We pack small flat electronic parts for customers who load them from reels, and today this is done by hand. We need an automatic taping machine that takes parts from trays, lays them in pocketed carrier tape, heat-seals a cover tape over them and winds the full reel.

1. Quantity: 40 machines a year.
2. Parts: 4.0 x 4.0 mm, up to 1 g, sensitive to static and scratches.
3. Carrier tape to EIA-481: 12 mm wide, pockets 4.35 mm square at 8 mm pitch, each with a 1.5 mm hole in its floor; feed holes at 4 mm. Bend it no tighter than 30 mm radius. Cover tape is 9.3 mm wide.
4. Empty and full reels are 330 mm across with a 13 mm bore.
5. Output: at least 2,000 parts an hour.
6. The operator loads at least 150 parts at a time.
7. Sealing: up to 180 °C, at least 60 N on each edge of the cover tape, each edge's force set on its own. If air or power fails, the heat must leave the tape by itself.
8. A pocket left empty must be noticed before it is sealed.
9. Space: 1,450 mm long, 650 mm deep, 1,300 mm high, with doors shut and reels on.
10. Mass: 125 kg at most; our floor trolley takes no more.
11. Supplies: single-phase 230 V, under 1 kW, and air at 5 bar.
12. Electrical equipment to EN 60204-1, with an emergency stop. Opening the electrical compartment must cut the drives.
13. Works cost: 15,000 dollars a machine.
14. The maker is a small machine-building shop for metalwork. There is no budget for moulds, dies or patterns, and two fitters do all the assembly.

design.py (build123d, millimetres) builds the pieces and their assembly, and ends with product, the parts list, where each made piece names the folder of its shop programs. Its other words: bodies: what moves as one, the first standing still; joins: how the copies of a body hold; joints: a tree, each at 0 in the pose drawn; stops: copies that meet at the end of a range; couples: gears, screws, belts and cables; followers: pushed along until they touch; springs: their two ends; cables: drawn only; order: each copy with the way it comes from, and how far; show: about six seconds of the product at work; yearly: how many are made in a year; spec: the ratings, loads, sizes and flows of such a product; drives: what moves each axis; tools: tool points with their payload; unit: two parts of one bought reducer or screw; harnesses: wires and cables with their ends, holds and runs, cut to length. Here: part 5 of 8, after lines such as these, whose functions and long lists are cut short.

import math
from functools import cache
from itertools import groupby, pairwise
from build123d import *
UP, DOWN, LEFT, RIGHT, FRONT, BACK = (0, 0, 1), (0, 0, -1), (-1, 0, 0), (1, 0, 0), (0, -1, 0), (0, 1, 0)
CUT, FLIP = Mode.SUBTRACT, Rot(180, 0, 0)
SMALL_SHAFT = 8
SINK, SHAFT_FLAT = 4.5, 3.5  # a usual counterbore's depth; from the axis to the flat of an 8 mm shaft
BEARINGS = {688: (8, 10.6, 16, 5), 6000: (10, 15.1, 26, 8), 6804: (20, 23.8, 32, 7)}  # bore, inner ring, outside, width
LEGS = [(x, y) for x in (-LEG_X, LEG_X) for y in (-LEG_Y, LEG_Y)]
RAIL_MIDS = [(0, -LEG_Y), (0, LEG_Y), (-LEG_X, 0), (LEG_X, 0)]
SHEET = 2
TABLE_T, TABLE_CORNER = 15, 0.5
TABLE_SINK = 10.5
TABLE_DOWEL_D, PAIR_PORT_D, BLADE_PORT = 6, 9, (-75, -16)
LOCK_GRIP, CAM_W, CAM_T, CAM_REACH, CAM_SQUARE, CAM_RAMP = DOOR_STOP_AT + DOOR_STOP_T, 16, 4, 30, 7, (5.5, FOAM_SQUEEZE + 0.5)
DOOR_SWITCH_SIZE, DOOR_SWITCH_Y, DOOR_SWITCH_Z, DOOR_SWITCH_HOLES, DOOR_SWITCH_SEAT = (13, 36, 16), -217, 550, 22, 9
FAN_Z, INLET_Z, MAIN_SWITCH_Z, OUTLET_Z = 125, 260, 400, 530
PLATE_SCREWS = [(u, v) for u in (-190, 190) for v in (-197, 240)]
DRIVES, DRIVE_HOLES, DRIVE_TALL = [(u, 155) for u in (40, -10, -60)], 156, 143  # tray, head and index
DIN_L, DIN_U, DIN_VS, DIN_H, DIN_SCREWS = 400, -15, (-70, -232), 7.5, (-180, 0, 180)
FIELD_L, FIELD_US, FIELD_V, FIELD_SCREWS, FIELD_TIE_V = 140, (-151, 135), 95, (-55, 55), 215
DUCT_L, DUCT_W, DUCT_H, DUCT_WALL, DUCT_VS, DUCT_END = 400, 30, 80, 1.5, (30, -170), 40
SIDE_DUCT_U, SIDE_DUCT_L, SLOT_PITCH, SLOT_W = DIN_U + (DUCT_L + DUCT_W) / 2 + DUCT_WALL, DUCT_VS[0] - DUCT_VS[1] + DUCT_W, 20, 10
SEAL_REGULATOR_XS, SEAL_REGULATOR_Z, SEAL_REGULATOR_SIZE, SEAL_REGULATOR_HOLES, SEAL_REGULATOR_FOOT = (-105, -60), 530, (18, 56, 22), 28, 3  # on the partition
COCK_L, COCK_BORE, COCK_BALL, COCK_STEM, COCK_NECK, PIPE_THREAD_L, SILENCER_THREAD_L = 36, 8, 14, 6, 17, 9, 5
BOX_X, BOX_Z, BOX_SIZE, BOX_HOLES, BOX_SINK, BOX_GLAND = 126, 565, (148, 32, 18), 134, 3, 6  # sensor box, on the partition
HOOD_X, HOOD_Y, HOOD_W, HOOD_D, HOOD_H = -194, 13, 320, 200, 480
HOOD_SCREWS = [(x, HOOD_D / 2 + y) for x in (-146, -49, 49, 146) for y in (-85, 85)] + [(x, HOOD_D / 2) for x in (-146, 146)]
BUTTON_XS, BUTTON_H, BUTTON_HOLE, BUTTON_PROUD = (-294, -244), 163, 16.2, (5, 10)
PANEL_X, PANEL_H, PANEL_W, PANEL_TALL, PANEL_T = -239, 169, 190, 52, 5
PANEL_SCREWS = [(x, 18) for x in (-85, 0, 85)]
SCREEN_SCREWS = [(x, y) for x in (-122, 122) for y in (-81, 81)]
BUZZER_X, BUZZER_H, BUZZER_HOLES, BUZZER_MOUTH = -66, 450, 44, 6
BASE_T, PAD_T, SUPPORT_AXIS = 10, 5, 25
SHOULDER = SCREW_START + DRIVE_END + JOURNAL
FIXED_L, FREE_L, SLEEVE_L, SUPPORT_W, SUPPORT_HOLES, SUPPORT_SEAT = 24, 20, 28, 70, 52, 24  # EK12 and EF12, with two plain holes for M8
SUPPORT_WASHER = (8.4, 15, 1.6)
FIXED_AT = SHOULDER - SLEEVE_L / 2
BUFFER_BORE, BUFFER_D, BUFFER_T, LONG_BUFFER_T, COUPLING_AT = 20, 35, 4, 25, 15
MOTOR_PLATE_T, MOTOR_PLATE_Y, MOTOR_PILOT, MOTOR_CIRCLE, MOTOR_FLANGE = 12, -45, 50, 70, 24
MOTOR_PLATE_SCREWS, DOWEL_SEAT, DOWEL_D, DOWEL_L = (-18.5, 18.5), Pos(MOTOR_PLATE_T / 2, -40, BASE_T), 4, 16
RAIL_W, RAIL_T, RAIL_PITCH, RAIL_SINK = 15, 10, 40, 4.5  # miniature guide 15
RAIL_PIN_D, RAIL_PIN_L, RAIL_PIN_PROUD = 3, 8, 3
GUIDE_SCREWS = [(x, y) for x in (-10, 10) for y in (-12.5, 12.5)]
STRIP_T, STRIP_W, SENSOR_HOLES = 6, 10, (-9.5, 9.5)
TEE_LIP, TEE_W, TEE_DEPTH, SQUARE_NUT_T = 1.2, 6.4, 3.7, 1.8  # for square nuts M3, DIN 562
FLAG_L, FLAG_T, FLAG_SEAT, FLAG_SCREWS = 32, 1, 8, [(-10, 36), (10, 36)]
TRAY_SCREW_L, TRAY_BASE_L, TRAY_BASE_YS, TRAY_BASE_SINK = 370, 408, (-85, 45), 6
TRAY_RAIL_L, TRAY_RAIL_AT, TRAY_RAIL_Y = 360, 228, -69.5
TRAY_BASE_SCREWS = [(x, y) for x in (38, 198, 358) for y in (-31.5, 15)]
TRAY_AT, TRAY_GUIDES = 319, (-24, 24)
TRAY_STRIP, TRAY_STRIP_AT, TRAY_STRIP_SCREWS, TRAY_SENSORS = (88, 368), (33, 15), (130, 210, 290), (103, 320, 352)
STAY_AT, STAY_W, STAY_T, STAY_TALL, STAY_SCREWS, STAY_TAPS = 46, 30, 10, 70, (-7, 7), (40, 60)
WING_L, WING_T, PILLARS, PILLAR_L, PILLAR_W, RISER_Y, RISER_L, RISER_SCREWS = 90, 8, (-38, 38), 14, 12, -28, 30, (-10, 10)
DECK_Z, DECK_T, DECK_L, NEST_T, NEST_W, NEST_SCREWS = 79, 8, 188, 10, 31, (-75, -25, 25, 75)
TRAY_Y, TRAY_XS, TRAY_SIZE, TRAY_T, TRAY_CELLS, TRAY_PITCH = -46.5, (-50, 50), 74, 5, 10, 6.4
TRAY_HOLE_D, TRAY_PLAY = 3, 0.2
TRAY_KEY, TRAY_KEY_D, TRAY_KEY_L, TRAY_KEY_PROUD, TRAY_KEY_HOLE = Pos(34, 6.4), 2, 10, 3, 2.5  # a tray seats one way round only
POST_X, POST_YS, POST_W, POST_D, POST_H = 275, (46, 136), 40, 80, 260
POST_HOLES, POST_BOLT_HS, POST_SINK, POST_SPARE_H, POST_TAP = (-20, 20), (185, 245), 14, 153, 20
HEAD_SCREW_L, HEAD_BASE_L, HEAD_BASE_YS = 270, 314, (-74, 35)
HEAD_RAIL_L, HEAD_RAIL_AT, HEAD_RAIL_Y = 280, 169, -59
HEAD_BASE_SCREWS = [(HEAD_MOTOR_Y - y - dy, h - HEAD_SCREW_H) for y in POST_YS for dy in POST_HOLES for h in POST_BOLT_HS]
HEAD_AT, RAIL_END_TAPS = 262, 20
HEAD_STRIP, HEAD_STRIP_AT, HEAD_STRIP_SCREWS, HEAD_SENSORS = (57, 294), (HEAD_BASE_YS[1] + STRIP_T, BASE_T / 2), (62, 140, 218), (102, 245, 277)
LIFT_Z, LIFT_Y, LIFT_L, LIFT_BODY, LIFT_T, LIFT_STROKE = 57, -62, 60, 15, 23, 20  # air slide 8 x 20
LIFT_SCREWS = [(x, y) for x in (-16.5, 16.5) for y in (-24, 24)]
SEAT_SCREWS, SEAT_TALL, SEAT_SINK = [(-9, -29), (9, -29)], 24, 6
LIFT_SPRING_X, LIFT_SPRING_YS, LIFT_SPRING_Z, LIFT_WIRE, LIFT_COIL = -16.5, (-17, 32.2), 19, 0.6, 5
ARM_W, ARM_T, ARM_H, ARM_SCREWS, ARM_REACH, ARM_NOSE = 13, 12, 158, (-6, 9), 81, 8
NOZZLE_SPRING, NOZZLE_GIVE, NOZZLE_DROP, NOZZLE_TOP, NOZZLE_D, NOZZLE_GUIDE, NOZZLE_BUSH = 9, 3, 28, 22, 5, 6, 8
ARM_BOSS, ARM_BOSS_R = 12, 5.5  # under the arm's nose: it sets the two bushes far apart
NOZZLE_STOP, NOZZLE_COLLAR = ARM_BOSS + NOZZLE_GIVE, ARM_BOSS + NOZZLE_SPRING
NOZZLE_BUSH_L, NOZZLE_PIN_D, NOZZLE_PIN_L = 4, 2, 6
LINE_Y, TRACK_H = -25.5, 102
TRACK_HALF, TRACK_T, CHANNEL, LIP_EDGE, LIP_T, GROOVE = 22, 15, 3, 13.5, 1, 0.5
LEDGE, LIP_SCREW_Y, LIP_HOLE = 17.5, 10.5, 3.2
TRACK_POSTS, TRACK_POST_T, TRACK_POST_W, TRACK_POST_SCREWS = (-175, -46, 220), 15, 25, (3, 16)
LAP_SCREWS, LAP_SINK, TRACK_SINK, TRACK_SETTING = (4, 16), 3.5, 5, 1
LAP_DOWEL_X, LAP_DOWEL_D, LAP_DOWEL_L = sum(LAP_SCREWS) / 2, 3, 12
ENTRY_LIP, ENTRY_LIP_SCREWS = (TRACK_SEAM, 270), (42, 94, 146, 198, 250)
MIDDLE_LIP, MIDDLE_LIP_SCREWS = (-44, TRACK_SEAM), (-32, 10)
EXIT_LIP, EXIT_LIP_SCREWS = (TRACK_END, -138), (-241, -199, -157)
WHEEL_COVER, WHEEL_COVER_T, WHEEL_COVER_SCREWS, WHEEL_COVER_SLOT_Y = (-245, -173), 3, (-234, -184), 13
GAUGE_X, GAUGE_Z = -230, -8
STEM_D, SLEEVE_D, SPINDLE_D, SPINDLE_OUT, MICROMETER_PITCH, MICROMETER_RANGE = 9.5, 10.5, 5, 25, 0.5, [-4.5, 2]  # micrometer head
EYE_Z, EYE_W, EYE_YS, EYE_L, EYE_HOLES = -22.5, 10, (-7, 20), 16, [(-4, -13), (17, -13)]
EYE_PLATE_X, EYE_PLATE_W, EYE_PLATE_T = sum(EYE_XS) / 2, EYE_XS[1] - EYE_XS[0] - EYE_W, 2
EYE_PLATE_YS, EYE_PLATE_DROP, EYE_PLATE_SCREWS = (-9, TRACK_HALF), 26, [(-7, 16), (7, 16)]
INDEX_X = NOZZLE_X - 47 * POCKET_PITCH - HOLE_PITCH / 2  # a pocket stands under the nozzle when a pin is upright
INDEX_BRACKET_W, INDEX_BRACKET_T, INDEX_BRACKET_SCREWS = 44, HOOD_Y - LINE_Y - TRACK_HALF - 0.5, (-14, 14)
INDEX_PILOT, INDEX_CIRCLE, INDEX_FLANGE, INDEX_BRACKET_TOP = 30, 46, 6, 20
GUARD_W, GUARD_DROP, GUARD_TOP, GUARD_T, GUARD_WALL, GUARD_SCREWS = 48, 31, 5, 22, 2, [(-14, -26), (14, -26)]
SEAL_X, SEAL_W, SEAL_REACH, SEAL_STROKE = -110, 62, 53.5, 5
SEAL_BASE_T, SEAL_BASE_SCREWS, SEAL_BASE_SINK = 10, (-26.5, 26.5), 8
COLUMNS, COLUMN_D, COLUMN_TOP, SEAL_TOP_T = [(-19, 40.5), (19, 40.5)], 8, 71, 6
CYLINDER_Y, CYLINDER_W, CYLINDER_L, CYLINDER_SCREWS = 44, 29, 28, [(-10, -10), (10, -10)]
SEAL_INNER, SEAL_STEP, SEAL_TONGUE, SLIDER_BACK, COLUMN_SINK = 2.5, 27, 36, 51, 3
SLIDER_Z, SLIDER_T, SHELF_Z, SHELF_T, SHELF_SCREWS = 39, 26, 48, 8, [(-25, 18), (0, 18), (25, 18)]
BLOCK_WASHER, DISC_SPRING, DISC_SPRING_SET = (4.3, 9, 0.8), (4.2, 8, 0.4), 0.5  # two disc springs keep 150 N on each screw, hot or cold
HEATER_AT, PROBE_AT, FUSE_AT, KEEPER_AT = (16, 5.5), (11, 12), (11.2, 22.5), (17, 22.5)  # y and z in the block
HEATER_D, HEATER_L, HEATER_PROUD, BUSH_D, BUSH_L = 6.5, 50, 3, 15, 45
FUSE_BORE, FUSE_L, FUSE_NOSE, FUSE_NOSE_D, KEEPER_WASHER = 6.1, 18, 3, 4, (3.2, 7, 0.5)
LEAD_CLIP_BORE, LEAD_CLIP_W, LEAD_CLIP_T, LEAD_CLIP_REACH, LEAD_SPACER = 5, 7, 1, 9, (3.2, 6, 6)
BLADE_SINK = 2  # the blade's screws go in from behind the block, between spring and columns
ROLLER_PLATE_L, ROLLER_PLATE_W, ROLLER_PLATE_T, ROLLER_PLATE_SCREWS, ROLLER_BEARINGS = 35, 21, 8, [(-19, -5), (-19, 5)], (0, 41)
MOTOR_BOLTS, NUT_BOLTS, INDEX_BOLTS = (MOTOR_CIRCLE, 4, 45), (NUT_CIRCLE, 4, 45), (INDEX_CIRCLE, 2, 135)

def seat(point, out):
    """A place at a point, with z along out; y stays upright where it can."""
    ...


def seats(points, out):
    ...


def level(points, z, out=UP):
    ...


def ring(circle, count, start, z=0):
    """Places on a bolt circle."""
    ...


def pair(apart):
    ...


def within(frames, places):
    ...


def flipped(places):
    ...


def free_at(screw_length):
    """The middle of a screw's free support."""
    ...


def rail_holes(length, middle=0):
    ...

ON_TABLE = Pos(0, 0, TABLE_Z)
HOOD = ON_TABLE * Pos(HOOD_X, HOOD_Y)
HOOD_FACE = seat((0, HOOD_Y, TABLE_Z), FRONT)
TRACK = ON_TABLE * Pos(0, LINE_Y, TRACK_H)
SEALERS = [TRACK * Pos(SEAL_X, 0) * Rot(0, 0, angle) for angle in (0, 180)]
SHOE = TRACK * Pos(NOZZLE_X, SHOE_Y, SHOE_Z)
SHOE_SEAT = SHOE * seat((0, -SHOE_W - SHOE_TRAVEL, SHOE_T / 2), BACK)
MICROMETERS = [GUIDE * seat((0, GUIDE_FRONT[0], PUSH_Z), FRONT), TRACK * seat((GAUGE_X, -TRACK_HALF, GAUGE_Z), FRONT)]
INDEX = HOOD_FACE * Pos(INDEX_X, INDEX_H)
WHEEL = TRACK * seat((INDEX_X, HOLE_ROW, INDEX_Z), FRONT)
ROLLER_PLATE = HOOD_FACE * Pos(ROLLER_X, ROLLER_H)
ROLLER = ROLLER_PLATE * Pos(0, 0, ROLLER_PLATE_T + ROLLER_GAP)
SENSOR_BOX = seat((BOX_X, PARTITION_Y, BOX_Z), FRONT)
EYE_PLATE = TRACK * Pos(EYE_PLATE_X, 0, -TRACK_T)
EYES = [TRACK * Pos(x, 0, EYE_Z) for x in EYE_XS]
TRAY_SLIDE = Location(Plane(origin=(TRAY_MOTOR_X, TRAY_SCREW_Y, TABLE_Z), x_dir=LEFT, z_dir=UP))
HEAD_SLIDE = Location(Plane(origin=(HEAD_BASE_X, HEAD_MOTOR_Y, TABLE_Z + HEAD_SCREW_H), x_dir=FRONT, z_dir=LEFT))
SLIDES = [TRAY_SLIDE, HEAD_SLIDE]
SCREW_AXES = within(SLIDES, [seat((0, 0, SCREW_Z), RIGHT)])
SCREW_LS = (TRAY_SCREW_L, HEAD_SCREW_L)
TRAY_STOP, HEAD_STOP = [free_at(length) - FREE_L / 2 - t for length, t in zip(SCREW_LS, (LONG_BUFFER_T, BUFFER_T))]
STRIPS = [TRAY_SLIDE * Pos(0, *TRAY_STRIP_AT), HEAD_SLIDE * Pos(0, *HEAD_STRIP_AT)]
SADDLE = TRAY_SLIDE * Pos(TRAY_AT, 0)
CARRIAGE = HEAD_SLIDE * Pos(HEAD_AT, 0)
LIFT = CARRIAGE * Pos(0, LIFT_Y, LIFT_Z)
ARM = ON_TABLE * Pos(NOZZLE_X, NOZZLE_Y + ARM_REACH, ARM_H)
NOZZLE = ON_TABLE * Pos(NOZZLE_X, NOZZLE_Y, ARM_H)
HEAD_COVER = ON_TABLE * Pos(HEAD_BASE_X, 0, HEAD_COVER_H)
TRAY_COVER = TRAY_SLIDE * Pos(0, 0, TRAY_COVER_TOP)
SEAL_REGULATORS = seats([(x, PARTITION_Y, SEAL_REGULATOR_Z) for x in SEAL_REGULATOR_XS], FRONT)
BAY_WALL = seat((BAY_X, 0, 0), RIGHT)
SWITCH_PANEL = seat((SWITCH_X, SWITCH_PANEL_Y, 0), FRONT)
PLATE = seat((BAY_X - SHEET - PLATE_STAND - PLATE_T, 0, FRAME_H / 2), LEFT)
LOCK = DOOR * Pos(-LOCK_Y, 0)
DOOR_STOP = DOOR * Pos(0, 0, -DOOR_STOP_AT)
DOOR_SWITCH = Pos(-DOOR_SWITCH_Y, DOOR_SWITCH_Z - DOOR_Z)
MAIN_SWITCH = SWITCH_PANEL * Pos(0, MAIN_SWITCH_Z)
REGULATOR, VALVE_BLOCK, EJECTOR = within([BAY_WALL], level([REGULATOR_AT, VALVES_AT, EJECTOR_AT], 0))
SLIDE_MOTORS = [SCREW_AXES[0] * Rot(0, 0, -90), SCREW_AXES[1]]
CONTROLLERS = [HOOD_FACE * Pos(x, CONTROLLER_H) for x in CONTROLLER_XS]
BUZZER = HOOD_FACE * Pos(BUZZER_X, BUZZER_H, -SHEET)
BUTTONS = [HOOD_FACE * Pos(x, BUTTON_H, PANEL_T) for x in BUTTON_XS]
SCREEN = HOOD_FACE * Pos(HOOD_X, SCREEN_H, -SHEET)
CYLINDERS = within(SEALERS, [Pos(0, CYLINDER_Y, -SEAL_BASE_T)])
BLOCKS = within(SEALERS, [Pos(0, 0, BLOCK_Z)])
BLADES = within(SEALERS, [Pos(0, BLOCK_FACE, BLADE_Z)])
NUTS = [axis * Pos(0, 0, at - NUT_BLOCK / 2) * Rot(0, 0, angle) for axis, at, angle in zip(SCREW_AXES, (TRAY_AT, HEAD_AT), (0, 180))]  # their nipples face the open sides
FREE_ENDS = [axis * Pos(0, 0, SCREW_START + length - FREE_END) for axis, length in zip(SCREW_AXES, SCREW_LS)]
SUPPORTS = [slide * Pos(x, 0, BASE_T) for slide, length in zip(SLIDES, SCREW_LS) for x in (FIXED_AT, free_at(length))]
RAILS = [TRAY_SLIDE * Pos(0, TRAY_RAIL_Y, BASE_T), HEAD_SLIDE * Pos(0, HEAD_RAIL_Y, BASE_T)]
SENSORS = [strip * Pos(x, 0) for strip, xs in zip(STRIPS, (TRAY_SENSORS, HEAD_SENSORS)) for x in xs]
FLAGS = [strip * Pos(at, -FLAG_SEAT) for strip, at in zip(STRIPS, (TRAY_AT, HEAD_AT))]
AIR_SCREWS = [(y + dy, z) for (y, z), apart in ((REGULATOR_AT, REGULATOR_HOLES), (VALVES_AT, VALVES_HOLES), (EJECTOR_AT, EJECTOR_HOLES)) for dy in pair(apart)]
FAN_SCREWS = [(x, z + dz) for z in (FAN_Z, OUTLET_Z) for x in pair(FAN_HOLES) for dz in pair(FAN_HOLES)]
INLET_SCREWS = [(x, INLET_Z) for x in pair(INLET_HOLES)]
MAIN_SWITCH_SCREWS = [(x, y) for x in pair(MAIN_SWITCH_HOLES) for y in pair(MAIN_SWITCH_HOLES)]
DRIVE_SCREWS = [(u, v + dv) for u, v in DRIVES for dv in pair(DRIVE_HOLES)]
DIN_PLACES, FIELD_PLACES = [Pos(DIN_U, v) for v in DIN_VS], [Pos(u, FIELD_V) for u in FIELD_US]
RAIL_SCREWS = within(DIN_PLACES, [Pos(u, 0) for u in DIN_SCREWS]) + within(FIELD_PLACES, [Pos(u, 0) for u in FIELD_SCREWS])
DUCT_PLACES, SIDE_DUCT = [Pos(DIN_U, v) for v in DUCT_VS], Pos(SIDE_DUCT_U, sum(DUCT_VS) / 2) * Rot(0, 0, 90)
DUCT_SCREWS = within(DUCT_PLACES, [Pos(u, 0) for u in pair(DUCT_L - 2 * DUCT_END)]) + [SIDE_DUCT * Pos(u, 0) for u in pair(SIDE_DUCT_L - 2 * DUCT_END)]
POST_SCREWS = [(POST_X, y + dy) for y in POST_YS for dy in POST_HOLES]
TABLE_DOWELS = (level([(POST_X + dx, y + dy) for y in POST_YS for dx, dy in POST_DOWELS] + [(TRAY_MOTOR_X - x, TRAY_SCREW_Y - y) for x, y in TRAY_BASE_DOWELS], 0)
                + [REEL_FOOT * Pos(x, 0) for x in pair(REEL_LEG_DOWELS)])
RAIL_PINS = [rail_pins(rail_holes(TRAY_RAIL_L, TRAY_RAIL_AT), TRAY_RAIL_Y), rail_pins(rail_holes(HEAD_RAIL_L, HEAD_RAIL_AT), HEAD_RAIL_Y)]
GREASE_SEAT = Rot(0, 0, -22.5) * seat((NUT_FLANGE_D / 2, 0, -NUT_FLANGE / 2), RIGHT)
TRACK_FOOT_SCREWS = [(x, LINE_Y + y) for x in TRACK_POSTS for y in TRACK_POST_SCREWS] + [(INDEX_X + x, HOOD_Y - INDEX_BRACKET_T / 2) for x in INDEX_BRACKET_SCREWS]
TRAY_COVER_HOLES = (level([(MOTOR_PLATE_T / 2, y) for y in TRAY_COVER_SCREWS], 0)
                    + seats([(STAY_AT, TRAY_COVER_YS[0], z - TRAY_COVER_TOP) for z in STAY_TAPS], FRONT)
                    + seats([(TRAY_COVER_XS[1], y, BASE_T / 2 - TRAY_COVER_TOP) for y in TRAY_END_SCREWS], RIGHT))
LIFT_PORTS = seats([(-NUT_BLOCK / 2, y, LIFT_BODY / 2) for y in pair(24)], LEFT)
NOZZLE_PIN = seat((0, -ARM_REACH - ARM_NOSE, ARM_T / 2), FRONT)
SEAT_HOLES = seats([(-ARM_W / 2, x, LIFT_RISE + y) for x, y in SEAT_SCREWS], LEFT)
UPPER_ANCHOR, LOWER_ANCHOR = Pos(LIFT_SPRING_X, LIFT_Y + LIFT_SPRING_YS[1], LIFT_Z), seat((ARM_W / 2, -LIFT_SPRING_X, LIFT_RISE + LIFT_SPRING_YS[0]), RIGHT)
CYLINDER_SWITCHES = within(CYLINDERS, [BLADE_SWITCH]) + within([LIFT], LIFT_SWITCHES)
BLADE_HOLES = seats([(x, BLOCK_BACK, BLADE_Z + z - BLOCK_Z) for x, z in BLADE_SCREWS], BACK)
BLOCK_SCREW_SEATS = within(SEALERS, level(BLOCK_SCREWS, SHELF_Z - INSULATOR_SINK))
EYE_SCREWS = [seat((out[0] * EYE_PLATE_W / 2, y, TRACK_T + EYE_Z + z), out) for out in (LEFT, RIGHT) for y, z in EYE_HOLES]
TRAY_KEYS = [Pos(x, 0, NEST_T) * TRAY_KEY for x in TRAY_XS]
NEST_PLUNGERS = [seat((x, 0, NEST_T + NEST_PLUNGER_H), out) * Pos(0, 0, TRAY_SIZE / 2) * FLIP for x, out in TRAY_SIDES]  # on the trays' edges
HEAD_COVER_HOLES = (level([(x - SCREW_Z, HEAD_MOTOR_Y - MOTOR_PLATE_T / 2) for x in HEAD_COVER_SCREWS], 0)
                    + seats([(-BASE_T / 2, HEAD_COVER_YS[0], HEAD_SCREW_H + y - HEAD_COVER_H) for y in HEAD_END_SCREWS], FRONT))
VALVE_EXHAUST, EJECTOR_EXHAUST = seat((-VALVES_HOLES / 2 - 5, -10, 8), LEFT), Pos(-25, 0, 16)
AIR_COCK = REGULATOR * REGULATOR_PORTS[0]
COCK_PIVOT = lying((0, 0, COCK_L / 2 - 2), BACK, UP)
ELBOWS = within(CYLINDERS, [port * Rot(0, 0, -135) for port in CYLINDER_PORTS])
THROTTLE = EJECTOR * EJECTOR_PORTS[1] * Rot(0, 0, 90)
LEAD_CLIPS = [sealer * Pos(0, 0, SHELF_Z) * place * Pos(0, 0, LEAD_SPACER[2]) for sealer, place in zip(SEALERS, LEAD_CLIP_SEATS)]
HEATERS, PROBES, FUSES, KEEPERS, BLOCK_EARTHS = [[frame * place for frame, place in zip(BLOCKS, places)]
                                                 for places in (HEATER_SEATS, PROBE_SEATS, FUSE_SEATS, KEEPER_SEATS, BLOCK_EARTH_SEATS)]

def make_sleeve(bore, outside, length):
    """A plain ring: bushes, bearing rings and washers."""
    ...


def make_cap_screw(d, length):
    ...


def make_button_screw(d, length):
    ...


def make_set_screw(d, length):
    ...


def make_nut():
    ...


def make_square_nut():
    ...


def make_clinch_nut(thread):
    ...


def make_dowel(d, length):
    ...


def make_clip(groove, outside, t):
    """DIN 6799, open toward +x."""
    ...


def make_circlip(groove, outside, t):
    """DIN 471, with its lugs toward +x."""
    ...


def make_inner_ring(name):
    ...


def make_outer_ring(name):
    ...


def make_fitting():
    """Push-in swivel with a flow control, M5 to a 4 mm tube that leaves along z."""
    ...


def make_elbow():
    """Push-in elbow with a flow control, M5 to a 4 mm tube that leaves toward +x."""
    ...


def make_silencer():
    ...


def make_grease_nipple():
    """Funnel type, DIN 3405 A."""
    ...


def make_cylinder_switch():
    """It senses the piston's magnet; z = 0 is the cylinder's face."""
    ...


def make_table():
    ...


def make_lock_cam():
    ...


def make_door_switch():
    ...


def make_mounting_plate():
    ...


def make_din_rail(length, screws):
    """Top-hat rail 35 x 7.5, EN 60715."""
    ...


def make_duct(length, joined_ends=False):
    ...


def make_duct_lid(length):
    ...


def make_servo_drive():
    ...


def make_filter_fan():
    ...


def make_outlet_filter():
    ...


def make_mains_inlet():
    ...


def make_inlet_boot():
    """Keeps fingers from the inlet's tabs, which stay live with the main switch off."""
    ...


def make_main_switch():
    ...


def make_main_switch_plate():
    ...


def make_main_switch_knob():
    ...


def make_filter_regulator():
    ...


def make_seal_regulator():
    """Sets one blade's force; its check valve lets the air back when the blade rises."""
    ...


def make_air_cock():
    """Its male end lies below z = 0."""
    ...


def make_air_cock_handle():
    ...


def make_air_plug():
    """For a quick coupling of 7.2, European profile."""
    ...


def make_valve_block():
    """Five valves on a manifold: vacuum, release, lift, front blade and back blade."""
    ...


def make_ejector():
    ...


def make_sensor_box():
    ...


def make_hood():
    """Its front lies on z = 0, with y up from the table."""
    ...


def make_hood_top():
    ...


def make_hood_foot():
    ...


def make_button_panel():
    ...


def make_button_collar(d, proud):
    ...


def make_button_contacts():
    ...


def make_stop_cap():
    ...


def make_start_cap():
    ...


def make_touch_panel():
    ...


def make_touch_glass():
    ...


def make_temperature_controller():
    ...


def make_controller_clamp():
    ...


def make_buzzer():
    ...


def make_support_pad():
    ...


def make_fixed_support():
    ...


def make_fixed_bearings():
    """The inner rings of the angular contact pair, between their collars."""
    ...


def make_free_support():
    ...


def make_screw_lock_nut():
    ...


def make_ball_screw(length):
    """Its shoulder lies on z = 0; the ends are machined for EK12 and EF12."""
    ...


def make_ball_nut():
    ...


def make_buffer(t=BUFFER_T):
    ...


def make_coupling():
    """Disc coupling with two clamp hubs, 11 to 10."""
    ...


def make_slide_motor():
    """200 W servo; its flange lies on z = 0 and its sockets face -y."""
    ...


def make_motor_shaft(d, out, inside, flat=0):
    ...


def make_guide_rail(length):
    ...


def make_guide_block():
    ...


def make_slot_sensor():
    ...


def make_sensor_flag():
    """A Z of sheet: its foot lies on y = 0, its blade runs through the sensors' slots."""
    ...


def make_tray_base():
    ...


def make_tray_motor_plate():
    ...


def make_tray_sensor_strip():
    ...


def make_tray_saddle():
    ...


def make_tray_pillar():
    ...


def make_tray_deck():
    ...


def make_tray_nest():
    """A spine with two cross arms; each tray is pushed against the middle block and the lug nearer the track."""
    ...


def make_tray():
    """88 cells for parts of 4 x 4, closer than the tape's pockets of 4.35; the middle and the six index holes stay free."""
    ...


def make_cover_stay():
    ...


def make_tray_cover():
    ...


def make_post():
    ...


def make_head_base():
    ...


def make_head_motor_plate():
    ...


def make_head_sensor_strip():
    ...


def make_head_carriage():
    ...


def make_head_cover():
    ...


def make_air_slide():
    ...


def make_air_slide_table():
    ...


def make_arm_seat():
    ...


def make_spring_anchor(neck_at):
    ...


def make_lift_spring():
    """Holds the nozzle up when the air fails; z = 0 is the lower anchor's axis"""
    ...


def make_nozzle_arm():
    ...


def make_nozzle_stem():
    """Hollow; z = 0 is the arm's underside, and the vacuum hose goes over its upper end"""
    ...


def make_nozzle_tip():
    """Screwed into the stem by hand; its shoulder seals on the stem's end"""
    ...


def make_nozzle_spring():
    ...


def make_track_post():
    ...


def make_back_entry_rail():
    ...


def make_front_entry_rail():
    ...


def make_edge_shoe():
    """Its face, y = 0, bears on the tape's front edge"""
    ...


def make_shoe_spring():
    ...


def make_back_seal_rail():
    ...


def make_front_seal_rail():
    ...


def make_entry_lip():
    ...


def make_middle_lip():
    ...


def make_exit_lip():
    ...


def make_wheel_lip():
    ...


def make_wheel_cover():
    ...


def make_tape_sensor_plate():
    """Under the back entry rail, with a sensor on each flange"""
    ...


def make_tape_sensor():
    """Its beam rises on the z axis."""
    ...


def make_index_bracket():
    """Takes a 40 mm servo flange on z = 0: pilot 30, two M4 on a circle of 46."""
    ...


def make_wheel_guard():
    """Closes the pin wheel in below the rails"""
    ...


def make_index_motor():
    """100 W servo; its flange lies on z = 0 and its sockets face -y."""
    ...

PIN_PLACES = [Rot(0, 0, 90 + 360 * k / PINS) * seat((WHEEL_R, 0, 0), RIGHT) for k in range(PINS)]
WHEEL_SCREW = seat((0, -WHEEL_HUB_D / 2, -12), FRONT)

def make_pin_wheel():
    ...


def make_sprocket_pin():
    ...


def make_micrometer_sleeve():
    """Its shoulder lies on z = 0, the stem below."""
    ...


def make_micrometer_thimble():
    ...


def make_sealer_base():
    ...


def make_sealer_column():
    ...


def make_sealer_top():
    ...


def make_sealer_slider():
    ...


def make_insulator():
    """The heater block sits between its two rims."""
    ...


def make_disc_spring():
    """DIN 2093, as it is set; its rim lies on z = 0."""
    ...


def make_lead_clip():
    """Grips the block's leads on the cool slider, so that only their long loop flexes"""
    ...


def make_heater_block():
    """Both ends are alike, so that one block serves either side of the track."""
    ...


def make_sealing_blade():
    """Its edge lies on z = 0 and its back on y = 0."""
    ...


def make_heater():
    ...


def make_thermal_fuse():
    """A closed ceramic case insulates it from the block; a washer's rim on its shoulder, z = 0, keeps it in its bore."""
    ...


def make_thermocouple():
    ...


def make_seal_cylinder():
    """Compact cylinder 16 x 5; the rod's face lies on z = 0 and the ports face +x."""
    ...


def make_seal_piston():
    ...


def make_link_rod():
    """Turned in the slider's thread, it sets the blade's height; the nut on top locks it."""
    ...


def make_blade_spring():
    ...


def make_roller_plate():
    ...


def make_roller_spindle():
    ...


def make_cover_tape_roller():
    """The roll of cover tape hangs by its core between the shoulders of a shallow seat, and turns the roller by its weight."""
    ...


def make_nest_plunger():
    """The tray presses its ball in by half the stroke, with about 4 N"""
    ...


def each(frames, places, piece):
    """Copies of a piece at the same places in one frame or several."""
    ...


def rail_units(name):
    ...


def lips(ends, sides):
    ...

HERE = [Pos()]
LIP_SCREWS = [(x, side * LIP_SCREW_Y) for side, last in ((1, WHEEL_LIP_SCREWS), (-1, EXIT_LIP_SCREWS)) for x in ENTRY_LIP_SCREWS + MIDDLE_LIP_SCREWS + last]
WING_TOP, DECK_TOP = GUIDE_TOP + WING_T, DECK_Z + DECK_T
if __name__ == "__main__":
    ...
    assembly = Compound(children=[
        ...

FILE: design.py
        LOCK * Pos(0, 0, -LOCK_GRIP) * make_lock_cam(),  # Lock cam-1
        DOOR_STOP * DOOR_SWITCH * make_door_switch(),  # Door switch-1
        *each(DOOR_STOP * DOOR_SWITCH, [Pos(0, y, DOOR_SWITCH_SEAT) for y in pair(DOOR_SWITCH_HOLES)], make_cap_screw(3, 12)),  # Door switch screw
        ON_TABLE * make_table(),  # Table-1
        *each(ON_TABLE, level(LEGS + RAIL_MIDS, -TABLE_SINK), make_cap_screw(10, 16)),  # Table screw
        *each(ON_TABLE * Pos(0, 0, -DOWEL_L / 2), TABLE_DOWELS, make_dowel(TABLE_DOWEL_D, DOWEL_L)),  # Table dowel

        PLATE * make_mounting_plate(),  # Mounting plate-1
        *each(PLATE, level(PLATE_SCREWS, 0), make_cap_screw(6, 12)),  # Plate screw
        *each(PLATE, level(DRIVES[:2], 0), make_servo_drive()),  # Slide drive
        PLATE * Pos(*DRIVES[2]) * make_servo_drive(),  # Index drive-1
        *each(PLATE, level(DRIVE_SCREWS, 3), make_cap_screw(4, 8)),  # Drive screw
        *each(PLATE, DIN_PLACES, make_din_rail(DIN_L, DIN_SCREWS)),  # DIN rail
        *each(PLATE, FIELD_PLACES, make_din_rail(FIELD_L, FIELD_SCREWS)),  # Terminal rail
        *each(PLATE * Pos(0, 0, 1), RAIL_SCREWS, make_button_screw(4, 6)),  # DIN rail screw
        *each(PLATE, DUCT_PLACES, make_duct(DUCT_L)),  # Duct
        PLATE * SIDE_DUCT * make_duct(SIDE_DUCT_L, True),  # Side duct-1
        *each(PLATE * Pos(0, 0, DUCT_WALL), DUCT_SCREWS, make_button_screw(4, 6)),  # Duct screw
        *each(PLATE * Pos(0, 0, DUCT_H), DUCT_PLACES, make_duct_lid(DUCT_L)),  # Duct lid
        PLATE * Pos(0, 0, DUCT_H) * SIDE_DUCT * make_duct_lid(SIDE_DUCT_L),  # Side duct lid-1
        *rail_units("Breaker"),  # Breaker
        *rail_units("Contactor"),  # Contactor
        *rail_units("Heater relay"),  # Heater relay
        *rail_units("Torque controller"),  # Torque controller
        *rail_units("Power supply"),  # Power supply
        *rail_units("Circuit protector"),  # Circuit protector
        *rail_units("Safety relay"),  # Safety relay
        *rail_units("PLC"),  # PLC
        *rail_units("PLC extension"),  # PLC extension
        *rail_units("Hood terminals"),  # Hood terminals
        *rail_units("Box terminals"),  # Box terminals
        *rail_units("Heater terminals"),  # Heater terminals
        *rail_units("Long terminals"),  # Long terminals
        *rail_units("Short terminals"),  # Short terminals
        *rail_units("Mains distributor"),  # Mains distributor
        *rail_units("Supply distributor"),  # Supply distributor
        SWITCH_PANEL * Pos(0, FAN_Z) * make_filter_fan(),  # Filter fan-1
        SWITCH_PANEL * Pos(0, OUTLET_Z) * make_outlet_filter(),  # Outlet filter-1
        *each(SWITCH_PANEL, level(FAN_SCREWS, 6), make_cap_screw(4, 10)),  # Fan screw
        SWITCH_PANEL * Pos(0, INLET_Z) * make_mains_inlet(),  # Mains inlet-1
        *each(SWITCH_PANEL, level(INLET_SCREWS, 3), make_button_screw(3, 8)),  # Inlet screw
        SWITCH_PANEL * Pos(0, INLET_Z) * make_inlet_boot(),  # Inlet boot-1
        MAIN_SWITCH * Pos(0, 0, -SHEET) * make_main_switch(),  # Main switch-1
        MAIN_SWITCH * make_main_switch_plate(),  # Main switch plate-1
        MAIN_SWITCH * make_main_switch_knob(),  # Main switch knob-1
        *each(MAIN_SWITCH, level(MAIN_SWITCH_SCREWS, 5), make_button_screw(4, 16)),  # Main switch screw
        REGULATOR * make_filter_regulator(),  # Filter regulator-1
        AIR_COCK * make_air_cock(),  # Air cock-1
        AIR_COCK * COCK_PIVOT * make_air_cock_handle(),  # Air cock handle-1
        AIR_COCK * Pos(0, 0, COCK_L) * make_air_plug(),  # Air plug-1
        VALVE_BLOCK * make_valve_block(),  # Valve block-1
        EJECTOR * make_ejector(),  # Ejector-1
        THROTTLE * make_elbow(),  # Release throttle-1
        *each(SEAL_REGULATORS, HERE, make_seal_regulator()),  # Seal regulator
        *each(SEAL_REGULATORS, [Pos(x, 0, SEAL_REGULATOR_FOOT) for x in pair(SEAL_REGULATOR_HOLES)], make_cap_screw(4, 8)),  # Seal regulator screw
        *each(BAY_WALL, level(AIR_SCREWS[:2], 2), make_cap_screw(4, 8)),  # Regulator screw
        *each(BAY_WALL, level(AIR_SCREWS[2:], 16), make_cap_screw(4, 20)),  # Valve screw
        *each([VALVE_BLOCK * VALVE_EXHAUST, EJECTOR * EJECTOR_EXHAUST], HERE, make_silencer()),  # Silencer

        SENSOR_BOX * make_sensor_box(),  # Sensor box-1
        *each(SENSOR_BOX, [Pos(x, 0, BOX_SIZE[2] - BOX_SINK) for x in pair(BOX_HOLES)], make_cap_screw(4, 20)),  # Sensor box screw

        HOOD_FACE * Pos(HOOD_X, 0) * make_hood(),  # Hood-1
        HOOD * Pos(0, 0, HOOD_H) * make_hood_top(),  # Hood top-1
        HOOD * make_hood_foot(),  # Hood foot-1
        *each(HOOD, level(HOOD_SCREWS, SHEET), make_cap_screw(5, 12)),  # Hood screw
        HOOD_FACE * Pos(PANEL_X, PANEL_H) * make_button_panel(),  # Button panel-1
        *each(HOOD_FACE * Pos(PANEL_X, PANEL_H), level(PANEL_SCREWS, PANEL_T), make_button_screw(4, 10)),  # Panel screw
        *each(HOOD_FACE * Pos(PANEL_X, PANEL_H), level(PANEL_SCREWS, -SHEET, DOWN), make_clinch_nut(4)),  # Panel nut
        BUTTONS[0] * make_button_collar(22, BUTTON_PROUD[0]),  # Emergency stop-1
        BUTTONS[0] * Pos(0, 0, BUTTON_PROUD[0]) * make_stop_cap(),  # Emergency stop cap-1
        BUTTONS[0] * Pos(0, 0, -PANEL_T - SHEET) * make_button_contacts(),  # Emergency stop contacts-1
        BUTTONS[1] * make_button_collar(25, BUTTON_PROUD[1]),  # Start button-1
        BUTTONS[1] * Pos(0, 0, BUTTON_PROUD[1]) * make_start_cap(),  # Start button cap-1
        BUTTONS[1] * Pos(0, 0, -PANEL_T - SHEET) * make_button_contacts(),  # Start button contacts-1
        SCREEN * make_touch_panel(),  # Touch panel-1
        SCREEN * make_touch_glass(),  # Touch glass-1
        *each(SCREEN, level(SCREEN_SCREWS, SHEET), make_button_screw(4, 8)),  # Touch panel screw
        *each(CONTROLLERS, HERE, make_temperature_controller()),  # Temperature controller
        *each(CONTROLLERS, [Pos(0, 0, -SHEET)], make_controller_clamp()),  # Controller clamp
        BUZZER * make_buzzer(),  # Buzzer-1
        *each(HOOD_FACE, [Pos(BUZZER_X, BUZZER_H + y) for y in pair(BUZZER_HOLES)], make_button_screw(3, 8)),  # Buzzer screw

        TRAY_SLIDE * make_tray_base(),  # Tray base-1
        *each(TRAY_SLIDE, level(TRAY_BASE_SCREWS, BASE_T - TRAY_BASE_SINK), make_cap_screw(6, 16)),  # Tray base screw
        TRAY_SLIDE * make_tray_motor_plate(),  # Tray motor plate-1
        *each(ON_TABLE, [Pos(POST_X, y) for y in POST_YS], make_post()),  # Post
        *each(ON_TABLE, level(POST_SCREWS, -TABLE_T, DOWN), make_cap_screw(8, 30)),  # Post screw
        HEAD_SLIDE * make_head_base(),  # Head base-1
        *each(HEAD_SLIDE, level(HEAD_BASE_SCREWS, POST_SINK - POST_W, DOWN), make_cap_screw(6, 35)),  # Head base screw
        HEAD_SLIDE * make_head_motor_plate(),  # Head motor plate-1
        *each(SLIDES, [DOWEL_SEAT * Pos(0, 0, -DOWEL_L / 2)], make_dowel(DOWEL_D, DOWEL_L)),  # Motor plate dowel
        *each(SLIDES, level([(MOTOR_PLATE_T / 2, y) for y in MOTOR_PLATE_SCREWS], SINK, DOWN), make_cap_screw(4, 12)),  # Motor plate screw
        *each(SLIDE_MOTORS, HERE, make_slide_motor()),  # Slide motor
        *each(SCREW_AXES, HERE, make_motor_shaft(11, 30, 70)),  # Slide motor shaft
        *each(SCREW_AXES, flipped(ring(*MOTOR_BOLTS, -MOTOR_FLANGE)), make_cap_screw(4, 35)),  # Slide motor screw
        *each(SCREW_AXES, [Pos(0, 0, COUPLING_AT)], make_coupling()),  # Coupling
        *each(SCREW_AXES, [Pos(0, 0, SHOULDER - SLEEVE_L)], make_screw_lock_nut()),  # Bearing nut
        *each(SCREW_AXES, [Pos(0, 0, FIXED_AT)], make_fixed_support()),  # Fixed support
        *each(SCREW_AXES, [Pos(0, 0, FIXED_AT)], make_fixed_bearings()),  # Fixed bearings
        *each(within(SCREW_AXES, [Pos(0, 0, FIXED_AT + FIXED_L / 2)]) + [SCREW_AXES[1] * Pos(0, 0, HEAD_STOP)], HERE, make_buffer()),  # Buffer
        SCREW_AXES[0] * Pos(0, 0, TRAY_STOP) * make_buffer(LONG_BUFFER_T),  # Long buffer-1
        *[axis * Pos(0, 0, free_at(length)) * make_free_support() for axis, length in zip(SCREW_AXES, SCREW_LS)],  # Free support
        *each(FREE_ENDS, HERE, make_outer_ring(6000)),  # Free bearing outer
        *each(FREE_ENDS, HERE, make_inner_ring(6000)),  # Free bearing inner
        *each(FREE_ENDS, [Pos(0, 0, BEARINGS[6000][3])], make_circlip(9.6, 13.2, 1)),  # Circlip
        *each(SUPPORTS, HERE, make_support_pad()),  # Support pad
        *each(SUPPORTS, [Pos(0, y, PAD_T + SUPPORT_SEAT) for y in pair(SUPPORT_HOLES)], make_sleeve(*SUPPORT_WASHER)),  # Support washer
        *each(SUPPORTS, [Pos(0, y, PAD_T + SUPPORT_SEAT + SUPPORT_WASHER[2]) for y in pair(SUPPORT_HOLES)], make_cap_screw(8, 40)),  # Support screw
        SCREW_AXES[0] * Pos(0, 0, SHOULDER) * make_ball_screw(TRAY_SCREW_L),  # Tray ball screw-1
        SCREW_AXES[1] * Pos(0, 0, SHOULDER) * make_ball_screw(HEAD_SCREW_L),  # Head ball screw-1
        NUTS[0] * make_ball_nut(),  # Tray ball nut-1
        NUTS[1] * make_ball_nut(),  # Head ball nut-1
        *each(NUTS, flipped(ring(*NUT_BOLTS, -SINK)), make_cap_screw(5, 16)),  # Nut flange screw
        *each(NUTS, [GREASE_SEAT], make_grease_nipple()),  # Grease nipple
        *[slide * pin * Pos(0, 0, RAIL_PIN_PROUD - RAIL_PIN_L) * make_dowel(RAIL_PIN_D, RAIL_PIN_L) for slide, pins in zip(SLIDES, RAIL_PINS) for pin in pins],  # Rail pin
        RAILS[0] * Pos(TRAY_RAIL_AT, 0) * make_guide_rail(TRAY_RAIL_L),  # Tray rail-1
        RAILS[1] * Pos(HEAD_RAIL_AT, 0) * make_guide_rail(HEAD_RAIL_L),  # Head rail-1
        *each(RAILS[0], [Pos(x, 0, RAIL_T - RAIL_SINK) for x in rail_holes(TRAY_RAIL_L, TRAY_RAIL_AT)], make_cap_screw(3, 12)),  # Tray rail screw
        *each(RAILS[1], [Pos(x, 0, RAIL_T - RAIL_SINK) for x in rail_holes(HEAD_RAIL_L, HEAD_RAIL_AT)], make_cap_screw(3, 12)),  # Head rail screw
        *each(RAILS[0], [Pos(TRAY_AT + x, 0) for x in TRAY_GUIDES], make_guide_block()),  # Tray guide block
        RAILS[1] * Pos(HEAD_AT, 0) * make_guide_block(),  # Head guide block-1
        STRIPS[0] * make_tray_sensor_strip(),  # Tray sensor strip-1
        *each(STRIPS[0], [Pos(x, -STRIP_T / 2, STRIP_W / 2) for x in TRAY_STRIP_SCREWS], make_cap_screw(3, 16)),  # Tray strip screw
        STRIPS[1] * make_head_sensor_strip(),  # Head sensor strip-1
        *each(STRIPS[1], seats([(x, -TEE_DEPTH, 0) for x in HEAD_STRIP_SCREWS], BACK), make_cap_screw(3, 8)),  # Head strip screw
        *each(SENSORS, HERE, make_slot_sensor()),  # Slot sensor
        *each(SENSORS, seats([(x, 3, 0) for x in SENSOR_HOLES], BACK), make_button_screw(3, 6)),  # Sensor screw
        *each(SENSORS, seats([(x, -TEE_LIP, 0) for x in SENSOR_HOLES], BACK), make_square_nut()),  # Sensor nut
        *each(FLAGS, HERE, make_sensor_flag()),  # Sensor flag
        *each(FLAGS, seats([(x, FLAG_T, z) for x, z in FLAG_SCREWS], BACK), make_button_screw(3, 6)),  # Flag screw

        SADDLE * make_tray_saddle(),  # Tray saddle-1
        *each(SADDLE, level([(at + x, TRAY_RAIL_Y + y) for at in TRAY_GUIDES for x, y in GUIDE_SCREWS], WING_TOP), make_cap_screw(3, 12)),  # Saddle screw
        *each(SADDLE, [Pos(x, TRAY_RAIL_Y, DECK_Z) for x in PILLARS], make_tray_pillar()),  # Tray pillar
        SADDLE * Pos(0, 0, DECK_Z) * make_tray_deck(),  # Tray deck-1
        *each(SADDLE, [Pos(x, TRAY_RAIL_Y, DECK_TOP - SINK) for x in PILLARS], make_cap_screw(4, 55)),  # Pillar screw
        *each(SADDLE, [Pos(x, RISER_Y, DECK_TOP - SINK) for x in RISER_SCREWS], make_cap_screw(4, 10)),  # Deck screw
        SADDLE * Pos(0, TRAY_Y, DECK_TOP) * make_tray_nest(),  # Tray nest-1
        *each(SADDLE, [Pos(x, TRAY_Y, DECK_TOP + NEST_T / 2) for x in NEST_SCREWS], make_cap_screw(4, 12)),  # Nest screw
        *each(SADDLE * Pos(0, TRAY_Y, DECK_TOP + TRAY_KEY_PROUD - TRAY_KEY_L), TRAY_KEYS, make_dowel(TRAY_KEY_D, TRAY_KEY_L)),  # Nest pin
        *each(SADDLE * Pos(0, TRAY_Y, DECK_TOP), within(NEST_PLUNGERS, [Pos(0, 0, -TRAY_PLAY)]), make_nest_plunger()),  # Nest plunger
        *each(SADDLE, [Pos(x, TRAY_Y, DECK_TOP + NEST_T) for x in TRAY_XS], make_tray()),  # Tray
        TRAY_SLIDE * Pos(STAY_AT, TRAY_BASE_YS[0]) * make_cover_stay(),  # Cover stay-1
        *each(TRAY_SLIDE, seats([(STAY_AT + x, TRAY_BASE_YS[0] - STAY_T / 2, BASE_T / 2) for x in STAY_SCREWS], FRONT), make_cap_screw(4, 12)),  # Stay screw
        TRAY_COVER * make_tray_cover(),  # Tray cover-1
        *each(TRAY_COVER, TRAY_COVER_HOLES, make_button_screw(3, 8)),  # Tray cover screw

        CARRIAGE * make_head_carriage(),  # Head carriage-1
        *each(CARRIAGE, level([(x, HEAD_RAIL_Y + y) for x, y in GUIDE_SCREWS], LIFT_Z - SINK), make_cap_screw(3, 30)),  # Carriage screw
        LIFT * make_air_slide(),  # Air slide-1
        LIFT * make_air_slide_table(),  # Air slide table-1
        *each(LIFT, level(LIFT_SCREWS, LIFT_BODY - 5), make_cap_screw(3, 16)),  # Air slide screw
        *each(LIFT, LIFT_PORTS, make_fitting()),  # Air fitting
        ARM * make_arm_seat(),  # Arm seat-1
        *each(ARM * Pos(SEAT_SINK, 0), SEAT_HOLES, make_cap_screw(3, 12)),  # Arm seat screw
        CARRIAGE * UPPER_ANCHOR * make_spring_anchor(LIFT_SPRING_Z),  # Upper anchor-1
        ARM * LOWER_ANCHOR * make_spring_anchor(LIFT_T - LIFT_SPRING_Z),  # Lower anchor-1
        LIFT * seat((LIFT_SPRING_X, LIFT_SPRING_YS[0], LIFT_SPRING_Z), BACK) * make_lift_spring(),  # Lift spring-1
        ARM * make_nozzle_arm(),  # Nozzle arm-1
        *each(ARM, [Pos(0, y, ARM_T - SINK) for y in ARM_SCREWS], make_cap_screw(4, 16)),  # Nozzle arm screw
        *each(NOZZLE, [Pos(0, 0, z) for z in (-ARM_BOSS, ARM_T - NOZZLE_BUSH_L)], make_sleeve(NOZZLE_D, NOZZLE_BUSH, NOZZLE_BUSH_L)),  # Nozzle bush
        ARM * NOZZLE_PIN * Pos(0, 0, -NOZZLE_PIN_L - 0.2) * make_dowel(NOZZLE_PIN_D, NOZZLE_PIN_L),  # Nozzle pin-1
        NOZZLE * make_nozzle_stem(),  # Nozzle stem-1
        NOZZLE * Pos(0, 0, -NOZZLE_DROP) * make_nozzle_tip(),  # Nozzle tip-1
        NOZZLE * Pos(0, 0, -NOZZLE_COLLAR) * make_nozzle_spring(),  # Nozzle spring-1
        NOZZLE * Pos(0, 0, ARM_T) * make_clip(4, 9, 0.7),  # Nozzle clip-1
        HEAD_COVER * make_head_cover(),  # Head cover-1
        *each(HEAD_COVER, HEAD_COVER_HOLES, make_button_screw(3, 8)),  # Head cover screw

        *each(ON_TABLE, [Pos(x, LINE_Y) for x in TRACK_POSTS], make_track_post()),  # Track post
        *each(ON_TABLE, level(TRACK_FOOT_SCREWS, -TABLE_T, DOWN), make_cap_screw(6, 25)),  # Track foot screw
        TRACK * make_back_entry_rail(),  # Back entry rail-1
        TRACK * make_front_entry_rail(),  # Front entry rail-1
        SHOE * make_edge_shoe(),  # Edge shoe-1
        SHOE_SEAT * make_shoe_spring(),  # Shoe spring-1
        TRACK * make_back_seal_rail(),  # Back seal rail-1
        TRACK * make_front_seal_rail(),  # Front seal rail-1
        *each(TRACK, level([(x, y) for x in TRACK_POSTS for y in (LEDGE, -LEDGE)], -TRACK_SINK), make_cap_screw(3, 16)),  # Track screw
        *each(TRACK, level([(x, y) for x in LAP_SCREWS for y in (LEDGE, -LEDGE)], -LAP_SINK), make_cap_screw(3, 10)),  # Lap screw
        *each(TRACK, [Pos(LAP_DOWEL_X, y, -(TRACK_T + LAP_DOWEL_L) / 2) for y in (LEDGE, -LEDGE)], make_dowel(LAP_DOWEL_D, LAP_DOWEL_L)),  # Lap dowel
        *each(TRACK, lips(ENTRY_LIP, (0, 180)), make_entry_lip()),  # Entry lip
        *each(TRACK, lips(MIDDLE_LIP, (0, 180)), make_middle_lip()),  # Middle lip
        *each(TRACK, lips(EXIT_LIP, [180]), make_exit_lip()),  # Exit lip
        *each(TRACK, lips(EXIT_LIP, [0]), make_wheel_lip()),  # Wheel lip
        *each(TRACK, level(LIP_SCREWS, 0), make_button_screw(3, 6)),  # Lip screw
        TRACK * Pos(INDEX_X, 0) * make_wheel_cover(),  # Wheel cover-1
        *each(TRACK, [Pos(x, LIP_SCREW_Y, WHEEL_COVER_T) for x in WHEEL_COVER_SCREWS], make_button_screw(3, 8)),  # Wheel cover screw
        EYE_PLATE * make_tape_sensor_plate(),  # Tape sensor plate-1
        *each(EYE_PLATE, level(EYE_PLATE_SCREWS, -EYE_PLATE_T, DOWN), make_cap_screw(3, 6)),  # Tape sensor plate screw
        *each(EYES, HERE, make_tape_sensor()),  # Tape sensor
        *each(within([EYE_PLATE], EYE_SCREWS), [Pos(0, 0, EYE_W)], make_cap_screw(3, 12)),  # Tape sensor screw
        INDEX * make_index_bracket(),  # Index bracket-1
        INDEX * make_index_motor(),  # Index motor-1
        INDEX * Rot(0, 0, -90) * make_motor_shaft(8, 25, 50, 16),  # Index motor shaft-1
        *each(INDEX, flipped(ring(*INDEX_BOLTS, -INDEX_FLANGE)), make_cap_screw(4, 16)),  # Index motor screw
        WHEEL * make_pin_wheel(),  # Pin wheel-1
        *each(WHEEL, PIN_PLACES, make_sprocket_pin()),  # Sprocket pin
        WHEEL * WHEEL_SCREW * Pos(0, 0, SHAFT_FLAT - SMALL_SHAFT / 2) * make_set_screw(4, 4),  # Wheel set screw-1
        INDEX * Pos(0, 0, INDEX_BRACKET_T) * make_wheel_guard(),  # Wheel guard-1
        *each(INDEX, level(GUARD_SCREWS, INDEX_BRACKET_T + GUARD_T - SINK), make_cap_screw(3, 25)),  # Wheel guard screw
        *each(MICROMETERS, HERE, make_micrometer_sleeve()),  # Micrometer sleeve
        *each(MICROMETERS, HERE, make_micrometer_thimble()),  # Micrometer thimble
        TRACK * Pos(GAUGE_X, -LEDGE, GAUGE_Z + STEM_D / 2 + 3) * make_set_screw(3, 3),  # Gauge set screw-1

        *each(SEALERS, HERE, make_sealer_base()),  # Sealer base
        *each(SEALERS, seats([(x, SEAL_REACH - SEAL_BASE_SINK, -SEAL_BASE_T / 2) for x in SEAL_BASE_SCREWS], BACK), make_cap_screw(3, 30)),  # Sealer base screw
        *each(SEALERS, level(COLUMNS, 0), make_sealer_column()),  # Sealer column
        *each(SEALERS, [Pos(0, 0, COLUMN_TOP)], make_sealer_top()),  # Sealer top
        *each(SEALERS, level(COLUMNS, COLUMN_TOP + SEAL_TOP_T - COLUMN_SINK), make_cap_screw(3, 8)),  # Column top screw
        *each(SEALERS, [Pos(0, 0, SHELF_Z)], make_sealer_slider()),  # Sealer slider
        *each(SEALERS, level(COLUMNS, SLIDER_Z + SLIDER_T - BUSH_L), make_sleeve(COLUMN_D, BUSH_D, BUSH_L)),  # Ball bush
        *each(SEALERS, [Pos(0, 0, SHELF_Z)], make_insulator()),  # Insulator
        *each(SEALERS, level(SHELF_SCREWS, SHELF_Z + SHELF_T), make_cap_screw(4, 16)),  # Insulator screw
        *each(BLOCKS, HERE, make_heater_block()),  # Heater block
        *each(BLOCK_SCREW_SEATS, HERE, make_sleeve(*BLOCK_WASHER)),  # Heater block washer
        *each(within(BLOCK_SCREW_SEATS, [Pos(0, 0, BLOCK_WASHER[2] + DISC_SPRING_SET)]), [FLIP, Pos()], make_disc_spring()),  # Disc spring
        *each(BLOCK_SCREW_SEATS, [Pos(0, 0, BLOCK_WASHER[2] + 2 * DISC_SPRING_SET)], make_cap_screw(4, 12)),  # Heater block screw
        *each(LEAD_CLIPS, [Pos(0, 0, -LEAD_SPACER[2])], make_sleeve(*LEAD_SPACER)),  # Lead clip spacer
        *each(LEAD_CLIPS, HERE, make_lead_clip()),  # Lead clip
        *each(LEAD_CLIPS, [Pos(0, 0, LEAD_CLIP_T)], make_cap_screw(3, 12)),  # Lead clip screw
        *each(HEATERS, [Pos(0, 0, HEATER_PROUD - HEATER_L)], make_heater()),  # Heater
        *each(BLOCKS, [seat((0, HEATER_AT[0] + 6.24, HEATER_AT[1]), BACK)], make_set_screw(3, 3)),  # Heater set screw
        *each(PROBES, HERE, make_thermocouple()),  # Thermocouple
        *each(FUSES, HERE, make_thermal_fuse()),  # Thermal fuse

        *each(KEEPERS, HERE, make_sleeve(*KEEPER_WASHER)),  # Keeper washer
        *each(KEEPERS, [Pos(0, 0, KEEPER_WASHER[2])], make_button_screw(3, 6)),  # Keeper screw
        *each(BLADES, HERE, make_sealing_blade()),  # Sealing blade
        *each(BLOCKS, within(BLADE_HOLES, [Pos(0, 0, -BLADE_SINK)]), make_cap_screw(3, 16)),  # Blade screw
        *each(CYLINDERS, HERE, make_seal_cylinder()),  # Seal cylinder
        *each(CYLINDERS, HERE, make_seal_piston()),  # Seal piston
        *each(CYLINDERS, level(CYLINDER_SCREWS, -CYLINDER_L, DOWN), make_cap_screw(3, 35)),  # Cylinder screw
        *each(ELBOWS, HERE, make_elbow()),  # Air elbow
        *each(CYLINDER_SWITCHES, HERE, make_cylinder_switch()),  # Cylinder switch
        *each(SEALERS, [Pos(0, CYLINDER_Y)], make_link_rod()),  # Link rod
        *each(SEALERS, [Pos(0, CYLINDER_Y, SLIDER_Z + SLIDER_T)], make_nut()),  # Link nut
        *each(SEALERS, [Pos(0, CYLINDER_Y)], make_blade_spring()),  # Blade spring

        ROLLER_PLATE * make_roller_plate(),  # Roller plate-1
        *each(ROLLER_PLATE, level(ROLLER_PLATE_SCREWS, -SHEET, DOWN), make_cap_screw(4, 10)),  # Roller plate screw
        ROLLER * make_roller_spindle(),  # Roller spindle-1
        ROLLER_PLATE * seat((0, 0, SINK), DOWN) * make_cap_screw(4, 10),  # Roller spindle screw-1
        *each(ROLLER, [Pos(0, 0, z) for z in ROLLER_BEARINGS], make_inner_ring(688)),  # Roller bearing inner
        *each(ROLLER, [Pos(0, 0, z) for z in ROLLER_BEARINGS], make_outer_ring(688)),  # Roller bearing outer
        ROLLER * make_cover_tape_roller(),  # Cover tape roller-1
